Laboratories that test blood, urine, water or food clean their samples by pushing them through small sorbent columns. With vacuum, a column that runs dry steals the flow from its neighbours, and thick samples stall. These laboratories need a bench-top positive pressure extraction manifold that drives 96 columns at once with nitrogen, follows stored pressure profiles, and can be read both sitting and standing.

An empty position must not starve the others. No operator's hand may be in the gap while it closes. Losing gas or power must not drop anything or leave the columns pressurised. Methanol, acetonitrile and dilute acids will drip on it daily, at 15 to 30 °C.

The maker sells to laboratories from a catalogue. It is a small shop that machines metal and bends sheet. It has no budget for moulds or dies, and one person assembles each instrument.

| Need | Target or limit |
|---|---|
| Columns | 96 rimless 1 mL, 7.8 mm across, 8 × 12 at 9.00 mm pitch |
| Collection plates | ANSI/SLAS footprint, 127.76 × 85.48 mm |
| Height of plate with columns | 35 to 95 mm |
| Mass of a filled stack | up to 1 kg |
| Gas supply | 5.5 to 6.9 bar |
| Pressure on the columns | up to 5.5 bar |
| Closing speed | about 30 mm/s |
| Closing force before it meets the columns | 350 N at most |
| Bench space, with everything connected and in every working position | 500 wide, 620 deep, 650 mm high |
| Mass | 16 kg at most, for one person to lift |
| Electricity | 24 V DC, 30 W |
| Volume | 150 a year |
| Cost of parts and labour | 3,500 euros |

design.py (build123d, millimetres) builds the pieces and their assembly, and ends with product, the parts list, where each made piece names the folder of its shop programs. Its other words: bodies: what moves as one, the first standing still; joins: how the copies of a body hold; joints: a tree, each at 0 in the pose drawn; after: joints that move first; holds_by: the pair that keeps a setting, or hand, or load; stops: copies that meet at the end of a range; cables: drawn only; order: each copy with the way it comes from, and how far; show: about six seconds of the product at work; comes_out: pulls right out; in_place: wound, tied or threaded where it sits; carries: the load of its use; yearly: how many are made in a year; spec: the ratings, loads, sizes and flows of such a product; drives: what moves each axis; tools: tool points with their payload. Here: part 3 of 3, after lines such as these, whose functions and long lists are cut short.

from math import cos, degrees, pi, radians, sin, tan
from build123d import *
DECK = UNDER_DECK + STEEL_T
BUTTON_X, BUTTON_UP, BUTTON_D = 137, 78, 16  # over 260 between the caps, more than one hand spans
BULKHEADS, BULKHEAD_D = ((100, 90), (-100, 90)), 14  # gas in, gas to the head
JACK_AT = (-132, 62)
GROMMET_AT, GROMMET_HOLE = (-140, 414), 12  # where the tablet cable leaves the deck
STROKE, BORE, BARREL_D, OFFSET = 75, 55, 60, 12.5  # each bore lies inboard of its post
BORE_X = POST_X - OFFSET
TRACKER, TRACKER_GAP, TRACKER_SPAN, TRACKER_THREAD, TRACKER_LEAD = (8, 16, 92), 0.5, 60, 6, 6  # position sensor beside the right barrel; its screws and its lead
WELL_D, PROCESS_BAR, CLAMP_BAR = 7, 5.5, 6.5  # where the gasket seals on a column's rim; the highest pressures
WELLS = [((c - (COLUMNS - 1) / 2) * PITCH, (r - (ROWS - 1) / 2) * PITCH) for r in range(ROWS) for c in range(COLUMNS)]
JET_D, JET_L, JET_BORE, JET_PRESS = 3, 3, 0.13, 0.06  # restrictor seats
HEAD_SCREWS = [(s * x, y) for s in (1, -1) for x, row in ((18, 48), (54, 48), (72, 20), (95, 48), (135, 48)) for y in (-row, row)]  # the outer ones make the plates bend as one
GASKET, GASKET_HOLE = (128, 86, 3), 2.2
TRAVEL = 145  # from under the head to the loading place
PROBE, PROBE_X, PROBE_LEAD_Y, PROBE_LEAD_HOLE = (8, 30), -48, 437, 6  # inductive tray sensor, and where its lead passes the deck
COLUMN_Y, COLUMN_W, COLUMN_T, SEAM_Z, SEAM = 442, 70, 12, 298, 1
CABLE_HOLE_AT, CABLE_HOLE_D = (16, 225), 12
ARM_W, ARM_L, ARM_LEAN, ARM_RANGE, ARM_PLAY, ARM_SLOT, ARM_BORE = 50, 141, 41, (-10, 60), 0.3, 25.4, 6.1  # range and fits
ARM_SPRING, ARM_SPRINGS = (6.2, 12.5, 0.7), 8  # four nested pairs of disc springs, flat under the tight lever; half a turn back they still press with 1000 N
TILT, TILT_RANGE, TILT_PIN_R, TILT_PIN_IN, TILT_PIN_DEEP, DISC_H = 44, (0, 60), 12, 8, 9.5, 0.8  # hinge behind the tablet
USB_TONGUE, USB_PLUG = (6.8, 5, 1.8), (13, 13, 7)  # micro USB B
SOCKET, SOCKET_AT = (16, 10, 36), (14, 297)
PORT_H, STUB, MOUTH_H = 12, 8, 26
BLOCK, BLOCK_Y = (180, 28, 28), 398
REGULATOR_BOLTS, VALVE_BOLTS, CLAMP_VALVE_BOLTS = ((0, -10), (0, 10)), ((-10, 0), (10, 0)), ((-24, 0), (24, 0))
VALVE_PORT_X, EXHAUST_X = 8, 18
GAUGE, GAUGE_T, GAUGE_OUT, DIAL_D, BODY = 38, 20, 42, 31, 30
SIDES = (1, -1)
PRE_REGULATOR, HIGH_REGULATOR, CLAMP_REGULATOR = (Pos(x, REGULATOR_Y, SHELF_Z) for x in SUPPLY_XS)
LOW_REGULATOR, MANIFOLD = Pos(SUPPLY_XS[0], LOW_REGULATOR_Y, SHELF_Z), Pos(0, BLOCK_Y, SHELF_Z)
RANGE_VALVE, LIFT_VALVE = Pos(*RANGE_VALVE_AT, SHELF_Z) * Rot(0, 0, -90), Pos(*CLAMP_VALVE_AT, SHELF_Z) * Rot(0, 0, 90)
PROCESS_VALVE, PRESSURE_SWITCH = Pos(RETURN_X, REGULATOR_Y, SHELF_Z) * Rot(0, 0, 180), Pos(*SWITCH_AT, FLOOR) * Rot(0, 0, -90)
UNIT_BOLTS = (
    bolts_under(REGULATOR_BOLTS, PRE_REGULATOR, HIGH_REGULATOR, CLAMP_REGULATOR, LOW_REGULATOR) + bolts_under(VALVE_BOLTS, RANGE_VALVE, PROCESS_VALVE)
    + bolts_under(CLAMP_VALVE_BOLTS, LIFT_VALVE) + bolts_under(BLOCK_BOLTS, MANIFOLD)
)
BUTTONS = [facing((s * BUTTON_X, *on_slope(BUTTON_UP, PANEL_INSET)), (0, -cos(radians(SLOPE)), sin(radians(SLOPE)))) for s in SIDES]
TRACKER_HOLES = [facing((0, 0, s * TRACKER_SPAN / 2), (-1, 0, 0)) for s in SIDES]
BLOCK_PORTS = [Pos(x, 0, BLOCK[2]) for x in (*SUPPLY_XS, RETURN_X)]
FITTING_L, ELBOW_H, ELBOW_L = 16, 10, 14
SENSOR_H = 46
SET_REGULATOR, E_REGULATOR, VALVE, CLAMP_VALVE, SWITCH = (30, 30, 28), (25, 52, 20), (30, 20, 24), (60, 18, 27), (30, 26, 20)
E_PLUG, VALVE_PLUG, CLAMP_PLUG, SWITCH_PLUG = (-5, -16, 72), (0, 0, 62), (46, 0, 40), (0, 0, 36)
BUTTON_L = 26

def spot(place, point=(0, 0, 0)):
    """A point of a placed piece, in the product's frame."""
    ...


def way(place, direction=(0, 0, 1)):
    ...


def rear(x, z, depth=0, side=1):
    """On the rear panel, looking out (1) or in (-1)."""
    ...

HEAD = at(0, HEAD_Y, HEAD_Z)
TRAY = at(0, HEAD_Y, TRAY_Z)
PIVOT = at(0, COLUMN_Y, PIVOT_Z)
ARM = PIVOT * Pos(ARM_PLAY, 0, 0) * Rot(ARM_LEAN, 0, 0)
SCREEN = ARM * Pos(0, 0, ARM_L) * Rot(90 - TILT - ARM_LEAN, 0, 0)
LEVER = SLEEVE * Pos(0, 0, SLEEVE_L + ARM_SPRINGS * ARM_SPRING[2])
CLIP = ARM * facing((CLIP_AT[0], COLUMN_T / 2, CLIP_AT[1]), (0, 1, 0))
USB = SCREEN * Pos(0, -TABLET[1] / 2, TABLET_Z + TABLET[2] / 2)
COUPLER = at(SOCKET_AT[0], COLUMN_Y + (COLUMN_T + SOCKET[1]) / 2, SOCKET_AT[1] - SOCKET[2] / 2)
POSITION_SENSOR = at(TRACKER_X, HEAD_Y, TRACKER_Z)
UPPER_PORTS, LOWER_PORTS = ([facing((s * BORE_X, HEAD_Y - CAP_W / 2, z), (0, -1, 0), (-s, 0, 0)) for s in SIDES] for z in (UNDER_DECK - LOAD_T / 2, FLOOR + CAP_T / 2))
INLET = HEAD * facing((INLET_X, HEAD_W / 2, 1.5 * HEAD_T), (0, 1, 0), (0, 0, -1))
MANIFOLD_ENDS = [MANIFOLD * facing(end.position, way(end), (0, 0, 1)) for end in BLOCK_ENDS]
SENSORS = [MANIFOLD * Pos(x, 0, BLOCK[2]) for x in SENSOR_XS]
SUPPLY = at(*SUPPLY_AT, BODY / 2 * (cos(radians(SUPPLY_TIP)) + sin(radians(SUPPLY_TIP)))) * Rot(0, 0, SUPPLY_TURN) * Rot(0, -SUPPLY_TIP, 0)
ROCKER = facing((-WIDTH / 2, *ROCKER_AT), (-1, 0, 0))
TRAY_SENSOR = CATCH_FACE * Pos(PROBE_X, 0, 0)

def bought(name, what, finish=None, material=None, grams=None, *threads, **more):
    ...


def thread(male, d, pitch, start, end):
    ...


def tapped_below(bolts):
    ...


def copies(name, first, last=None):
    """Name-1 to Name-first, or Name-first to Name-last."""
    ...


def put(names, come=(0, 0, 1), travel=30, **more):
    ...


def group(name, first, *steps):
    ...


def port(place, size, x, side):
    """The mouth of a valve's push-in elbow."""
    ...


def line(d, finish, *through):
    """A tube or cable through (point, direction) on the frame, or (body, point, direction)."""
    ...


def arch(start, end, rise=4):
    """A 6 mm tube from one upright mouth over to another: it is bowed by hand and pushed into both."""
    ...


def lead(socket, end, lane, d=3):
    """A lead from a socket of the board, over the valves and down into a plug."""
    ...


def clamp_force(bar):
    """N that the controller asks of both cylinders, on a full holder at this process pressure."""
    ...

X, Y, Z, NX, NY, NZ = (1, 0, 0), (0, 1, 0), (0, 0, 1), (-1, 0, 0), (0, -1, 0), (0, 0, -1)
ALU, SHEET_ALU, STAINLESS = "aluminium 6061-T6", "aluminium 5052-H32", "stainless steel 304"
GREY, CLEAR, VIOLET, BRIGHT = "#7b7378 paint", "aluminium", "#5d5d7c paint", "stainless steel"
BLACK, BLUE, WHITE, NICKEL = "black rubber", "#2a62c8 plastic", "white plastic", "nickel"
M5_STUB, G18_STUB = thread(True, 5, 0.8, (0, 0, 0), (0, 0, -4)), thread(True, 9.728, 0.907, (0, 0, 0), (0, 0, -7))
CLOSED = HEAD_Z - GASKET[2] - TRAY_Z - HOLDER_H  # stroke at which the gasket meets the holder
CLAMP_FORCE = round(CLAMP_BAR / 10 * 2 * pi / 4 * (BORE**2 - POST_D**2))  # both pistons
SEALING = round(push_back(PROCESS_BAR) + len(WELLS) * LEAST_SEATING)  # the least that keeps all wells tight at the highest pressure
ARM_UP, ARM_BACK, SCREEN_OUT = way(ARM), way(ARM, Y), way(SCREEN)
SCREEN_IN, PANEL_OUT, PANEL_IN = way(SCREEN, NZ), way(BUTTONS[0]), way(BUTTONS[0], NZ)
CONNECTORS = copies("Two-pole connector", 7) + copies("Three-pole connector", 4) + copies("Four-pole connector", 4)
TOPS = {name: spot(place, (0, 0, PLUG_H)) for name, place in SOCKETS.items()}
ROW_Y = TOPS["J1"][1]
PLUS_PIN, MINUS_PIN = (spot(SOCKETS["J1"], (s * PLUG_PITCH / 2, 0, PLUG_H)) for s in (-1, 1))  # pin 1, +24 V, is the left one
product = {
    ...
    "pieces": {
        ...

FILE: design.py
        **bought("Circlip", "internal circlip DIN 472 22 x 1", BRIGHT, "stainless spring steel 301", 1.1, flexible=True),
        **bought("Disc spring", "disc spring DIN 2093 A 12.5 x 6.2 x 0.7, 600 N as fitted", BRIGHT, "stainless spring steel 301", 0.5),
        **bought("Arm spring", "disc spring DIN 2093 A 12.5 x 6.2 x 0.7, 1.0 high when free, 870 N flat", "blackened steel", "spring steel", 0.5),
        **bought("Friction washer", "resin-bonded friction washer 6.2 x 12 x 1.6, friction 0.4", "#4a4038 plastic", "phenolic laminate", 0.25),
        **bought("Cap seal", "ORING 52.5x1.5", material="rubber NBR"), **bought("Piston seal", "ORING 50.5x2.5", material="rubber NBR"),
        **bought("Rod seal", "ORING 11.5x2", material="rubber FKM"), **bought("Post seal", "ORING 10x1", material="rubber NBR"),
        **bought("Chamber seal", "FKM O-ring 117 x 2", BLACK, "rubber FKM", 2),
        **bought("Wiper", "metal-cased FKM rod wiper 12 x 22 x 5", BLACK, "rubber FKM", 3),
        **bought("Deck sealant", "neutral-cure silicone sealant", "#b4b4b0 rubber", "silicone", 3),
        **bought("Lap seal", "self-adhesive closed-cell silicone sponge strip 4 x 4", BLACK, "foam", 2),
        **bought("Bush", "dry polymer plain bush 12 x 14 x 10, bore E10 once pressed in", "#d9c98f plastic", "acetal (POM)", 1),
        **bought("Guide band", "split PTFE piston guide band 55 x 52 x 5.8", "#6b4a2f plastic", "PTFE", 3, flexible=True),
        **bought("Restrictor", "barbed press-in orifice insert 3 x 3, 0.13 mm, 0.75 SCFH at 25 psi", BRIGHT, "stainless steel 303", 0.17),
        **bought("Rubber foot", "rubber foot 30 x 28 with moulded-in washer", BLACK, "rubber", 18),
        **bought("Strain relief", "snap-in strain relief bushing for 6 mm cable, hole 12", "black plastic", "PA6", 1),
        **bought("Sensor strain relief", "snap-in strain relief bushing for 2.5 mm cable, hole 6", "black plastic", "PA6", 0.3),
        **bought("Relief valve", "miniature relief valve M5 with sealing washer, 6 bar", "#c9c2a8 paint", "brass C360", 8, thread(True, 5, 0.8, (0, 0, 0), (0, 0, -5))),
        **bought("Head elbow", "swivel push-in elbow M5 with sealing washer, 6 mm tube", NICKEL, "brass C360", 9, M5_STUB),
        **bought("Block elbow", "swivel push-in elbow G1/8 with O-ring, 6 mm tube", NICKEL, "brass C360", 13, G18_STUB),
        **bought("Straight fitting", "push-in fitting M5 with sealing washer, 6 mm tube", NICKEL, "brass C360", 6, M5_STUB),
        **bought("Cylinder tee", "swivel push-in run tee M5 with sealing washer, 4 mm tube", NICKEL, "brass C360", 8, M5_STUB),
        **bought("Cylinder elbow", "swivel push-in elbow M5 with sealing washer, 4 mm tube", NICKEL, "brass C360", 6, M5_STUB),
        **bought("Bulkhead union", "push-in bulkhead union M14x1, 1/4 inch to 6 mm tube", NICKEL, "brass C360", 22, thread(True, BULKHEAD_D, 1, (0, 0, 0), (0, 0, -16))),
        **bought("Head bulkhead", "push-in bulkhead union M14x1, 6 mm tube on both sides", NICKEL, "brass C360", 22, thread(True, BULKHEAD_D, 1, (0, 0, 0), (0, 0, -16))),
        **bought("Bulkhead nut", "panel nut M14x1", NICKEL, "brass C360", 3, thread(False, BULKHEAD_D, 1, (0, 0, 0), (0, 0, 4))),
        **bought("Throttle", "exhaust throttle with silencer M5, slotted needle on its axis", "brass", "brass C360", 6, M5_STUB),
        **bought("Pressure transducer", "pressure transducer G1/8 with O-ring, 0 to 7 bar, 5 V, 0.5 to 4.5 V", BRIGHT, STAINLESS, 45, G18_STUB),
        **bought("Pre-regulator", "miniature relieving pressure regulator, preset 2 bar", "#3a3a3c plastic", ALU, 110, *tapped_below(REGULATOR_BOLTS)),
        **bought("Clamp regulator", "electronic pressure regulator 0 to 100 psi, shut without power, 24 V 4 W, 0 to 10 V", CLEAR, ALU, 230, *tapped_below(REGULATOR_BOLTS)),
        **bought("High regulator", "electronic pressure regulator 0 to 80 psi, 24 V 4 W, 0 to 10 V", CLEAR, ALU, 230, *tapped_below(REGULATOR_BOLTS)),
        **bought("Low regulator", "electronic pressure regulator 0 to 15 psi, 24 V 4 W, 0 to 10 V", CLEAR, ALU, 230, *tapped_below(REGULATOR_BOLTS)),
        **bought("Range valve", "3/2 solenoid selector valve 24 V 2.5 W", "#3a3a3c plastic", ALU, 95, *tapped_below(VALVE_BOLTS)),
        **bought("Process valve", "3/2 solenoid valve, normally closed, venting, 24 V 2.5 W", "#3a3a3c plastic", ALU, 95, *tapped_below(VALVE_BOLTS)),
        **bought("Clamp valve", "5/2 direct-acting solenoid valve, 0 to 7 bar, spring return, 24 V 2.5 W", "#c8bd98 paint", ALU, 130, *tapped_below(CLAMP_VALVE_BOLTS),
                 *[thread(False, 5, 0.8, (s * EXHAUST_X, CLAMP_VALVE[1] / 2, PORT_H), (s * EXHAUST_X, CLAMP_VALVE[1] / 2 - 5, PORT_H)) for s in SIDES]),
        **bought("Pressure switch", "diaphragm pressure switch, closed under 0.1 bar, proof 7 bar, gold contacts, 24 V 0.1 A, 4 mm tube", "black plastic", "PA6-GF30", 25, *tapped_below(VALVE_BOLTS)),
        **bought("Tray sensor", "inductive proximity switch M8x1 x 30, flush, range 2 mm, PNP, 24 V 10 mA", BRIGHT, STAINLESS, 8, thread(True, PROBE[0], 1, (0, 0, 0), (0, 0, PROBE[1]))),
        **bought("Sensor nut", "panel nut M8x1", NICKEL, "brass C360", 1, thread(False, 8, 1, (0, 0, 0), (0, 0, 2))),
        **bought("Position sensor", "magnetic position transmitter for air cylinders, range 80 mm within 0.5, 0 to 10 V, 24 V 25 mA", "black plastic", "PA6-GF30", 20,
                 *[thread(False, 3, 0.5, spot(hole), spot(hole, (0, 0, -TRACKER_THREAD))) for hole in TRACKER_HOLES]),
        **bought("Push button", "stainless push button 16 mm, momentary, 24 V 2 A", BRIGHT, STAINLESS, 14, thread(True, BUTTON_D, 1, (0, 0, 0), (0, 0, -14))),
        **bought("Button nut", "panel nut M16x1", NICKEL, "brass C360", 3, thread(False, BUTTON_D, 1, (0, 0, 0), (0, 0, 3))),
        **bought("Power jack", "JACK 5.5x2.1"), **bought("Power switch", "SWITCH rocker"),
        **bought("Jack nut", "panel nut M8x1", NICKEL, "brass C360", 1, thread(False, 8, 1, (0, 0, 0), (0, 0, 2))),
        **{name: {"bought": f"JST XH header and plug, {poles} poles, 3 A", "finish": WHITE, "material": "PA6", "grams": 0.3 * poles}
           for name, poles in (("Two-pole connector", 2), ("Three-pole connector", 3), ("Four-pole connector", 4))},
        **bought("USB socket", "self-adhesive USB A socket, moulded on its cable", "black plastic", "PVC", 12),
        **bought("USB plug", "right-angle micro USB plug, moulded on its lead", "black plastic", "PVC", 3),
        **bought("Cable clip", "nylon P-clip 3 mm", "black plastic", "PA6", 1),
        **bought("Tablet", "10.1 inch tablet, 5 V 1.5 A", "#a8927c paint", "PC", 370), **bought("Tablet glass", "10.1 inch tablet, 5 V 1.5 A", "#1c1a18 plastic", "glass", 140),
        **bought("Clamp lever", "clamp lever 64 mm with steel insert M6", "#1565c0 plastic", "PA6-GF30", 20, thread(False, 6, 1, (0, 0, 0), (0, 0, 16))),
        **bought("Supply regulator", "supply regulator with gauge, 0 to 100 psi", "#1e2022 plastic", ALU, 110, thread(False, 9.728, 0.907, (0, -BODY / 2, 0), (0, 8 - BODY / 2, 0))),
        **bought("Gauge case", "supply regulator with gauge, 0 to 100 psi", "#6f6f7c plastic", "ABS", 45),
        **bought("Gauge dial", "supply regulator with gauge, 0 to 100 psi", "#4f7fd0 plastic", ALU, 3),
        **bought("Inlet plug", "quick-coupling plug 1/8", "#d8cdb0 paint", "brass C360", 14, G18_STUB),
    },

    "bodies": {
        "frame": ["Chassis-1"],
        "head": ["Lower head plate-1", "Upper head plate-1", "Chamber seal-1", "Gasket-1", "Relief valve-1", "Head elbow-1", "Piston magnet-1", *copies("Restrictor", len(WELLS)), *copies("Head screw", len(HEAD_SCREWS)),
                 *[f"{name}-{k}" for name in ("Post", "Post seal", "Post screw", "Post washer", "Piston", "Piston seal", "Piston screw", "Guide band", "Head dowel") for k in (1, 2)]],
        "tray": ["Tray-1", "Column holder-1", "Tray magnet-1", "Wear pad-1", *copies("Nest screw", 4), *copies("Side strip", 2), *copies("Strip screw", 4)],
        "arm": ["Arm-1", "Friction washer-3", "Thrust washer-1", "Tilt pin-1", "Cable clip-1", "Clip screw-1"],
        "lever": ["Clamp lever-1"],
        "tablet": ["Clevis-1", "Cradle-1", "Tablet-1", "Tablet glass-1", "USB plug-1", "Tilt bolt-1", "Disc spring-1", "Tilt nut-1",
                   *copies("Friction washer", 2), *copies("Cradle pad", 2), *copies("Cradle screw", 4), *copies("Clinch nut M3", 15, 18)],
    },
    "joins": [
        *[[nut, sheet, "press"] for sheet, nuts in (
            ("Front panel-1", copies("Clinch nut M3", 5)), ("Rear panel-1", copies("Clinch nut M3", 6, 12)), ("Deck-1", copies("Clinch nut M3", 13, 14)), ("Clevis-1", copies("Clinch nut M3", 15, 18)),
            ("Chassis-1", copies("Clinch nut M4", 4) + copies("Clinch nut M5", 2) + copies("Standoff", 6)),
        ) for nut in nuts],
        *[[name, "Lower head plate-1", "press"] for name in copies("Restrictor", len(WELLS)) + copies("Head dowel", 2)],
        *[[f"Post-{k}", f"Piston-{k}", "press"] for k in (1, 2)],
        *[[f"Post washer-{k}", "Lower head plate-1", "glue"] for k in (1, 2)],
        *[[f"Bush-{k}", f"Bush housing-{k}", "press"] for k in (1, 2)], *[[name, "Load plate-1", "press"] for name in copies("Wiper", 2)],
        *[[name, "Controller board-1", "solder"] for name in CONNECTORS],  # only the header is soldered; its plug is drawn with it and pulls out
        *[[name, "Cradle-1", "glue"] for name in copies("Cradle pad", 2)],  # their filmed faces press the tablet into the hooks
        ["Gasket-1", "Lower head plate-1", "glue"], ["Label-1", "Right side plate-1", "glue"], ["USB socket-1", "Column-1", "glue"], ["Piston magnet-1", "Piston-1", "glue"],
        ["Catch magnet-1", "Catch block-1", "glue"], ["Deck sealant-1", "Deck-1", "glue"], ["Lap seal-1", "Deck-1", "glue"], ["Tilt pin-1", "Arm-1", "press"],
        ["USB plug-1", "Tablet-1", "press"],  # the socket's springs hold the plug
        ["Power switch-1", "Left side plate-1", "snap"], ["Strain relief-1", "Deck-1", "snap"], ["Sensor strain relief-1", "Deck-1", "snap"], ["Column holder-1", "Tray-1", "rests"],
    ],
    "joints": [
        {"name": "head", "type": "slide", "on": "frame", "moves": "head", "at": spot(HEAD), "axis": NZ, "range": [0, STROKE], "after": {"tray": TRAVEL}},
        {"name": "tray", "type": "slide", "on": "frame", "moves": "tray", "at": spot(TRAY), "axis": NY, "range": [0, TRAVEL], "holds_by": ["Tray magnet-1", "Catch magnet-1"]},
        {"name": "lever", "type": "screw", "on": "frame", "moves": "lever", "at": spot(LEVER), "axis": NX, "pitch": 1, "range": [0, 15 * 360], "comes_out": True},
        {"name": "arm", "type": "hinge", "on": "frame", "moves": "arm", "at": spot(PIVOT), "axis": X, "range": [a - ARM_LEAN for a in ARM_RANGE], "after": {"lever": 180}, "holds_by": ["Friction washer-3", "Fork-1"]},
        {"name": "tilt", "type": "hinge", "on": "arm", "moves": "tablet", "at": spot(SCREEN), "axis": NX, "range": [a - TILT for a in TILT_RANGE], "holds_by": ["Friction washer-1", "Arm-1"]},
    ],
    "stops": [
        {"joint": "head", "at": 0, "between": ["Piston-1", "Load plate-1"]}, {"joint": "head", "at": STROKE, "between": ["Piston-1", "Cylinder foot-1"]},
        {"joint": "tray", "at": 0, "between": ["Tray-1", "Tray stop-3"]}, {"joint": "tray", "at": TRAVEL, "between": ["Tray-1", "Tray stop-1"]},
        *[{"joint": "arm", "at": a - ARM_LEAN, "between": ["Arm-1", "Fork-1"]} for a in ARM_RANGE],
        *[{"joint": "tilt", "at": a - TILT, "between": ["Clevis-1", "Tilt pin-1"]} for a in TILT_RANGE],
    ],
    # Both cylinders together. The head travels at 0.6 bar (270 N before friction), 2.5 s a stroke. Once it is seated, and before any process gas flows, the clamp regulator
    # gives clamp_force(): 90 N for the seals, 10 N a column that bed each rim 0.2 into the gasket, and 1.4 times the push-back on top; 30 N a column at most.
    # That is 1050 N without gas, and 1228, 1407 and 1585 N (3.5 bar) at 5, 10 and 15 psi; from 53 psi on it is 2942 N, which leaves 8.5 N a column at 80 psi.
    # U2 reads the supply and allows no process pressure that leaves under 8 N a column: 34, 59 and 80 psi on a supply of 60, 80 and 100, and 46 psi at most on square-well plates.
    "drives": [{"joint": "head", "by": ["Cylinder barrel-1", "Piston-1"], "rated": CLAMP_FORCE, "peak": CLAMP_FORCE, "speed": 30}],
    # The head presses and carries nothing; its payload is a filled stack that clings to the gasket
    "tools": [{"on": "Gasket-1", "at": spot(HEAD, (0, 0, -GASKET[2])), "payload_kg": 1}],
    # Supply: 24 V 2.5 A from a desk supply, through the jack and the power switch to J1 and a 2 A fuse. The switch, on the left side by the button, is the stop:
    # the process valve vents the head, the clamp regulator shuts off the cylinders' gas, and the clamp valve vents their upper chambers. The seals' friction bears the head.
    # A reserve capacitor, charged only while process gas is on, keeps the clamp valve in for 1.6 s, until the wells have vented.
    # 24 V rail, 1.26 A: converters U1, 0.36 A, and U9, 0.03 A; clamp valve J11 (Q1 and Q4 in series), process valve J3 (Q2), range valve J6 (Q3), 0.1 A each;
    # tray sensor J9, 0.01 A; position sensor J10, 0.03 A; high regulator J7, low regulator J5 and clamp regulator J15, 0.17 A each, set by 0 to 10 V from U4.
    # Tablet rail, 5 V 2 A from U1, through the self-resetting fuse F2 to J2 and nothing else, so that a short in the lead leaves the controller running.
    # Logic rail, 5 V 0.5 A from U9: controller U2, supply transducer J8, head transducer J4, buttons and pressure switch; 3.3 V from U5 for the USB host U3.
    # The board is the host of the link, and the tablet a USB device (Android Open Accessory). U6 makes J2 a BC 1.2 charging downstream port, from which it draws 1.5 A.
    # Two-hand control: left button J12 and right button J13 each have an input of U2, which closes Q4 only if both were released and are then pressed within 0.5 s.
    # Q1 conducts, without U2, only while the tray sensor is within 1 mm of the tray, and both buttons are down or the head is seated. U2 reads back both switches.
    # Seated (Q11) needs two signals in series. Pressure switch J16 closes when the gas under the pistons has gone, so the head stands (Q12). Position sensor J10 and
    # the window U7 prove the gap closed: the head is within 3 mm of the stack's height (Q13), which is taught once, with both buttons held, and stored with the method.
    # Only the seated head latches Q1, feeds the process valve and lets more than 0.6 bar be set on the clamp regulator (U8); after that either button is a stop.
    # A head that stalls anywhere else stays at its travel force, and rises when a button is let go.
    # Before each stroke U2 must read J16 open, the head at the top, and U7 following a trial height in and out; else it leaves Q4 open (no gas, a tube off, a stuck contact).
    # The plugs are crimped on after their cables are threaded through column and deck.
    "cables": [
        # supply tube, 1/4 inch, and the head's feed tube
        line(6.35, BLUE, (spot(SUPPLY, (0, 34, 0)), way(SUPPLY, Y)), ((221, 345, 13), (-0.15, 1, -0.1)), ((206, 424, 10), (-0.2, 1, 0.15)), ((186, 474, 34), (-0.5, 0.6, 0.6)),
             ((132, 506, 68), (-0.85, 0.2, 0.4)), (spot(rear(*BULKHEADS[0]), (0, 0, 10)), NY)),
        line(6, BLUE, ("head", spot(INLET, (ELBOW_L, 0, ELBOW_H)), NZ), ((-50, 438, 228), (-0.15, 0.8, -0.6)), ((-60, 476, 186), (-0.2, 0.45, -0.85)), ((-88, 500, 122), (-0.35, 0, -0.9)),
             (spot(rear(*BULKHEADS[1]), (0, 0, 10)), NY)),
        # gas inside the base
        *[line(6, BLUE, (spot(end, (ELBOW_L, 0, ELBOW_H)), Z), ((x, BLOCK_Y + 29, z), Y), (spot(rear(x, z, 16)), Y)) for end, (x, z) in zip(MANIFOLD_ENDS, BULKHEADS)],
        *[arch(spot(MANIFOLD * place, (0, 0, FITTING_L)), end) for place, end in zip(BLOCK_PORTS, (
            port(PRE_REGULATOR, SET_REGULATOR, 0, 1), port(HIGH_REGULATOR, E_REGULATOR, 0, 1), port(CLAMP_REGULATOR, E_REGULATOR, 0, 1), port(PROCESS_VALVE, VALVE, 0, -1)))],
        arch(port(PRE_REGULATOR, SET_REGULATOR, 0, -1), port(LOW_REGULATOR, E_REGULATOR, 0, 1)),
        *[arch(port(place, E_REGULATOR, 0, -1), port(RANGE_VALVE, VALVE, s * VALVE_PORT_X, 1)) for place, s in zip((LOW_REGULATOR, HIGH_REGULATOR), SIDES)],
        arch(port(RANGE_VALVE, VALVE, 0, -1), port(PROCESS_VALVE, VALVE, -VALVE_PORT_X, 1)),
        arch(port(CLAMP_REGULATOR, E_REGULATOR, 0, -1), port(LIFT_VALVE, CLAMP_VALVE, 0, 1), 17),
        # clamp valve to the cylinders: up under the pistons, down above them; the pressure switch hangs on the lower line
        line(4, BLUE, (port(LIFT_VALVE, CLAMP_VALVE, VALVE_PORT_X, -1), Z), ((-77, 237, 84), (-1, 0.35, 0)), ((-116, 241, 80), (-1, 0, -0.3)), ((-BORE_X, 252, 56), (0, 0.3, -1)),
             (spot(LOWER_PORTS[1], (0, 0, FITTING_L + 6)), Y)),
        line(4, BLUE, (port(LIFT_VALVE, CLAMP_VALVE, -VALVE_PORT_X, -1), Z), ((-78, 211, 84), (-1, -0.15, 0)), ((-110, 210, 86), (-1, 0.1, 0.2)), ((-BORE_X, 236, 122), (0, 0.6, 0.8)),
             (spot(UPPER_PORTS[1], (0, 0, FITTING_L + 6)), Y)),
        line(4, BLUE, (spot(LOWER_PORTS[0], (0, 0, FITTING_L + 6)), NY), ((136, 259, 54), Z), ((139, 237, 78), NY), (port(PRESSURE_SWITCH, SWITCH, 0, 1), NZ)),
        *[line(4, BLUE, *[(spot(place, (ELBOW_L, 0, ELBOW_H)), NX) for place in ports]) for ports in (UPPER_PORTS, LOWER_PORTS)],
        # valves, regulators and sensors
        lead("J3", spot(PROCESS_VALVE, VALVE_PLUG), 116), lead("J6", spot(RANGE_VALVE, VALVE_PLUG), 116), lead("J11", spot(LIFT_VALVE, CLAMP_PLUG), 114),
        lead("J7", spot(HIGH_REGULATOR, E_PLUG), 128, 4), lead("J5", spot(LOW_REGULATOR, E_PLUG), 128, 4), lead("J15", spot(CLAMP_REGULATOR, E_PLUG), 128, 4),
        lead("J8", spot(SENSORS[0], (0, 0, SENSOR_H)), 130), lead("J4", spot(SENSORS[1], (0, 0, SENSOR_H)), 130), lead("J16", spot(PRESSURE_SWITCH, SWITCH_PLUG), 100),
        line(3, BLACK, (TOPS["J10"], Z), ((TOPS["J10"][0], ROW_Y, 118), Z), ((TOPS["J10"][0], ROW_Y + 12, 130), Y), ((100, 280, 132), Y),
             (spot(POSITION_SENSOR, (TRACKER[0] / 2, -TRACKER[1] / 2, TRACKER[2] / 2 - TRACKER_LEAD)), Y)),
        line(2.5, BLACK, (TOPS["J9"], Z), ((TOPS["J9"][0], ROW_Y, 122), Z), ((TOPS["J9"][0], ROW_Y + 12, 134), Y), ((-38, 390, 134), Y), ((PROBE_X, PROBE_LEAD_Y - 12, 134), Y),
             ((PROBE_X, PROBE_LEAD_Y, 146), Z), ((PROBE_X, PROBE_LEAD_Y, DECK + 1.5), Z), (spot(TRAY_SENSOR, (0, 0, PROBE[1])), NY)),
        *[line(3, BLACK, (TOPS[name], Z), ((s * 98, 108, 92), (s * 0.4, 1, 0)), ((s * 136, 140, 72), (s * 0.2, 0, -1)), ((s * BUTTON_X, 118, 50), NY), (spot(place, (0, 0, -BUTTON_L)), PANEL_OUT))
          for name, s, place in zip(("J13", "J12"), SIDES, BUTTONS)],
        # 24 V: jack to switch, switch to pin 1 of J1, and the return to pin 2
        line(2, "red plastic", (spot(rear(*JACK_AT), (1.5, 0, -13)), NY), ((-119, 402, 95), (0.3, -1, 0.5)), ((-96, 368, 112), NY), ((-98, 176, 112), NY), (spot(ROCKER, (3.5, 0, -17.1)), NX)),
        line(2, "red plastic", (spot(ROCKER, (-3.5, 0, -17.1)), X), ((-108, 130, 110), (1, 0.2, 0)), ((PLUS_PIN[0], ROW_Y, 90), NZ), (PLUS_PIN, NZ)),
        line(2, BLACK, (spot(rear(*JACK_AT), (-1.5, 0, -13)), NY), ((-122, 400, 92), (0.3, -1, 0.5)), ((-96, 366, 108), NY), ((MINUS_PIN[0], ROW_Y + 12, 108), NY), ((MINUS_PIN[0], ROW_Y, 96), NZ), (MINUS_PIN, NZ)),
        # tablet link: through the deck, over an arch and through the column, then a thin lead along the arm
        line(6, BLACK, (TOPS["J2"], Z), ((TOPS["J2"][0], ROW_Y, 104), Z), ((TOPS["J2"][0], ROW_Y + 22, 126), Y), ((-80, 384, 126), Y), ((-110, 414, 126), NX), ((*GROMMET_AT, 150), Z), ((*GROMMET_AT, 205), Z),
             ((-126, 417, 256), (0.5, 0, 0.85)), ((-68, 419, 278), X), ((-8, 411, 248), (0.65, 0, -0.75)), ((CABLE_HOLE_AT[0], COLUMN_Y - 7, CABLE_HOLE_AT[1] - 3), Y),
             ((SOCKET_AT[0], COLUMN_Y + 12, CABLE_HOLE_AT[1] + 16), Z), (spot(COUPLER, (0, 0, -SOCKET[2] / 2)), Z)),
        line(3, BLACK, (spot(COUPLER, (0, 0, SOCKET[2] / 2)), Z), ((-4, 457, 326), Z), ((2, 458, 351), Z), ("arm", spot(ARM, (2, 15, 22)), ARM_UP), ("arm", spot(CLIP, (8, 0, 3)), ARM_UP),
             ("arm", spot(ARM, (36, 8, 104)), way(ARM, (0.6, -0.8, 0))), ("tablet", spot(SCREEN, (36, -62, 2)), way(SCREEN, (-0.1, -1, 0.2))),
             ("tablet", spot(USB, (22, -11, -4)), way(SCREEN, (-0.9, -0.2, 0.4))), ("tablet", spot(USB, (USB_PLUG[0] / 2, -8, 0)), NX)),
    ],
    "order": [
        {"put": ["Chassis-1"]},
        put(copies("Clinch nut M5", 2), Z, 5), put(copies("Clinch nut M4", 4), NZ, 5), put(copies("Standoff", 6), NZ, 12),
        group("valves", "Valve bracket-1",
              group("block", "Distribution block-1", put(copies("Straight fitting", 4), Z, 8), put("Block elbow-1", X, 10), put("Block elbow-2", NX, 10), put(copies("Pressure transducer", 2), Z, 12)),
              put("@block"),
              group("clamp valve", "Clamp valve-1", put(copies("Throttle", 2), NX, 8)),
              put("@clamp valve"), put(["Pre-regulator-1", "Clamp regulator-1", "High regulator-1", "Low regulator-1", "Range valve-1", "Process valve-1"]), put(copies("Valve screw", len(UNIT_BOLTS)), NZ, 10)),
        put("@valves"), put(copies("Bracket screw", 4), Z, 10), put("Pressure switch-1"), put(copies("Switch screw", 2), NZ, 10),
        group("board", "Controller board-1", put(CONNECTORS, Z, 10)),
        put("@board"), put(copies("Board screw", 6), Z, 10),
        group("drive", "Load plate-1",
              put(copies("Rod seal", 2), Z, 22), *[group(f"gland {k}", f"Bush housing-{k}", put(f"Bush-{k}", NZ, 12)) for k in (1, 2)],
              put("@gland 1", Z, 18), put("@gland 2", Z, 18), put(copies("Circlip", 2), Z, 6), put(copies("Wiper", 2), Z, 6), put(copies("Cap seal", 2), NZ, 8),
              *[step for k in (1, 2) for step in (
                  group(f"piston {k}", f"Piston-{k}", *[put("Piston magnet-1", Z, 14)] * (k == 1), put(f"Piston seal-{k}", Z, 8), {"put": [f"Guide band-{k}"], "in_place": "opened"},
                        put(f"Post seal-{k}", Z, 24), put(f"Post-{k}", Z, 24), put(f"Piston screw-{k}", NZ, 25)),
                  put(f"@piston {k}", NZ, 145), put(f"Cylinder barrel-{k}", NZ, 35),
                  group(f"foot {k}", f"Cylinder foot-{k}", put(f"Cap seal-{k + 2}", Z, 8)), put(f"@foot {k}", NZ, 10))],
              put(copies("Tie bolt", 8), NZ, 130), put([*copies("Cylinder tee", 3), "Cylinder elbow-1"], NY, 8),
              group("position sensor", "Sensor bracket-1", put("Position sensor-1", X, 10), put(copies("Sensor screw", 2), NX, 10)),
              put("@position sensor", NZ, 10), put(copies("Sensor screw", 3, 4), NZ, 10)),
        put("@drive", Z, 130), put(copies("Cylinder screw", 4), NZ, 10),
        group("rear", "Rear panel-1", put(copies("Clinch nut M3", 6, 8), Z, 5), put(copies("Clinch nut M3", 9, 10), NX, 5), put(copies("Clinch nut M3", 11, 12), X, 5),
              put(["Bulkhead union-1", "Head bulkhead-1", "Power jack-1"], Y, 22), put([*copies("Bulkhead nut", 2), "Jack nut-1"], NY, 18)),
        put("@rear", Y, 60), put(copies("Chassis screw", 4, 6), NZ, 10),
        put("Cross bar-1"), put(copies("Chassis screw", 15, 16), NZ, 10),
        put("Left side plate-1", NX, 20), put(copies("Chassis screw", 11, 14), NZ, 10), put(copies("Cross bar", 2, 3), X, 315), put("Panel rest-2", X, 5), put(copies("Side screw", 7, 12), NX, 25),
        put("Power switch-1", NX, 22),
        put("Right side plate-1", X, 20), put(copies("Chassis screw", 7, 10), NZ, 10), put("Panel rest-1", NX, 5), put(copies("Side screw", 6), X, 25), put("Label-1", X, 5),
        put(copies("Rubber foot", 4), NZ, 10), put(copies("Foot screw", 4), NZ, 42),
        group("deck", "Deck-1", put(copies("Clinch nut M3", 13, 14), NZ, 5), put(["Strain relief-1", "Sensor strain relief-1"], Z, 10), put("Lap seal-1", NZ, 5)),
        put("@deck", Z, 125), {"put": ["Deck sealant-1"], "in_place": "poured"},
        put(["Right guide-1", "Left guide-1"]), put(copies("Guide screw", 4), Z, 10), put(copies("Tray stop", 3, 4), Z, 10), put(copies("Stop screw", 3, 4), Z, 16),
        group("catch", "Catch block-1", put("Catch magnet-1", Y, 14), put("Tray sensor-1", Y, 14), put("Sensor nut-1", Y, 20)), put("@catch"), put(copies("Catch screw", 2), Z, 28),
        group("tray", "Tray-1", group("pad", "Wear pad-1", put("Tray magnet-1", Z, 16)), put("@pad", NZ, 20), put(copies("Nest screw", 4), Z, 12),
              put(copies("Side strip", 2), NZ, 20), put(copies("Strip screw", 4), Z, 12)),
        put("@tray", NY, 300),
        # The front panel goes in last: five screws open the way to the board.
        group("front", "Front panel-1", put(copies("Clinch nut M3", 3), Z, 3), put(copies("Clinch nut M3", 4, 5), NZ, 5), put(copies("Push button", 2), PANEL_OUT, 30), put(copies("Button nut", 2), PANEL_IN, 26)),
        {"put": ["@front"], "path": [[0, -39, 0], [0, 0, 150]]}, put(copies("Chassis screw", 3), NZ, 10), put(copies("Tray stop", 2), Z, 10), put(copies("Stop screw", 2), Z, 16), put("Column holder-1", Z, 10),
        put("Column foot-1"), put(copies("Column foot screw", 2), Z, 48), put("Column-1"), put(copies("Column screw", 2), Y, 25), put("USB socket-1", Y, 5),
        put("Fork-1"), put(copies("Fork screw", 2), Z, 75),
        group("head", "Lower head plate-1", put(copies("Restrictor", len(WELLS)), Z, 10), put(copies("Head dowel", 2), Z, 10), put("Chamber seal-1", Z, 5), put("Upper head plate-1", Z, 10),
              put(copies("Head screw", len(HEAD_SCREWS)), NZ, 20), put(copies("Post washer", 2), NZ, 5), put("Gasket-1", NZ, 5), put("Relief valve-1", Z, 8), put("Head elbow-1", Y, 8)),
        put("@head"), put(copies("Post screw", 2), Z, 35),
        group("arm", "Arm-1", put("Cable clip-1", ARM_BACK, 5), put("Clip screw-1", ARM_BACK, 16), put("Friction washer-1", X, 5), put("Friction washer-2", NX, 5),
              group("clevis", "Clevis-1", put(copies("Clinch nut M3", 15, 18), SCREEN_IN, 4)), put("@clevis", SCREEN_OUT, 30),
              put("Tilt bolt-1", NX, 70), put("Disc spring-1", X, 14), put("Tilt nut-1", X, 14), put("Tilt pin-1", X, 12),
              put("Cradle-1", SCREEN_OUT, 10), put(copies("Cradle screw", 4), SCREEN_OUT, 8), put(copies("Cradle pad", 2), SCREEN_OUT, 5),
              put("Friction washer-3", X, 5), put("Thrust washer-1", NX, 5)),
        # Pivot bolt, piston screws and post screws take medium threadlocker. The tilt nut is drawn up until the disc spring is a fifth flatter.
        put("@arm", ARM_UP, 30), put("Pivot bolt-1", X, 105), put("Clamp sleeve-1", NX, 45),
        *[put(name, NX, 24) for name in copies("Arm spring", ARM_SPRINGS)], put("Clamp lever-1", NX, 18),
        put(["Tablet-1", "Tablet glass-1"], X, 190), put("USB plug-1", way(SCREEN, NY), 8),
        put(["Supply regulator-1", "Gauge case-1", "Gauge dial-1"]), put("Inlet plug-1", way(SUPPLY, NY), 10),
    ],
    "show": [
        {"move": {"tray": TRAVEL, "lever": 180}, "seconds": 1},
        {"move": {"arm": -18, "tilt": -30}, "seconds": 0.8},
        {"move": {"tray": 0, "lever": 0}, "seconds": 1},
        {"move": {"head": CLOSED}, "seconds": 2.3},
        {"move": {"head": CLOSED}, "seconds": 0.6},
        {"move": {"head": 0}, "seconds": 2.3},
        {"move": {"tray": TRAVEL}, "seconds": 0.8},
    ],
    "carries": [{"on": ["Column holder-1"], "newtons": 10}],  # a filled stack; the clamp force closes through pad, load plate and posts
    "spec": {
        "grams": 14500,
        "volts": 24, "watts": 30,
        "work": [{"drive": "head", "by": "fluid", "out": "head", "travel": STROKE, "newtons": SEALING, "rated": clamp_force(PROCESS_BAR)}],
        "loads": [{"in": "Cylinder barrel-1", "bar": 6.9}],  # the full supply, should the clamp regulator fail
        "flows": [{"of": "nitrogen", "bar": PROCESS_BAR, "in": spot(INLET, (ELBOW_L - 1, 0, ELBOW_H)), "out": spot(HEAD, (*WELLS[0], 0.5 - GASKET[2])), "bore": JET_BORE}],
    },
}
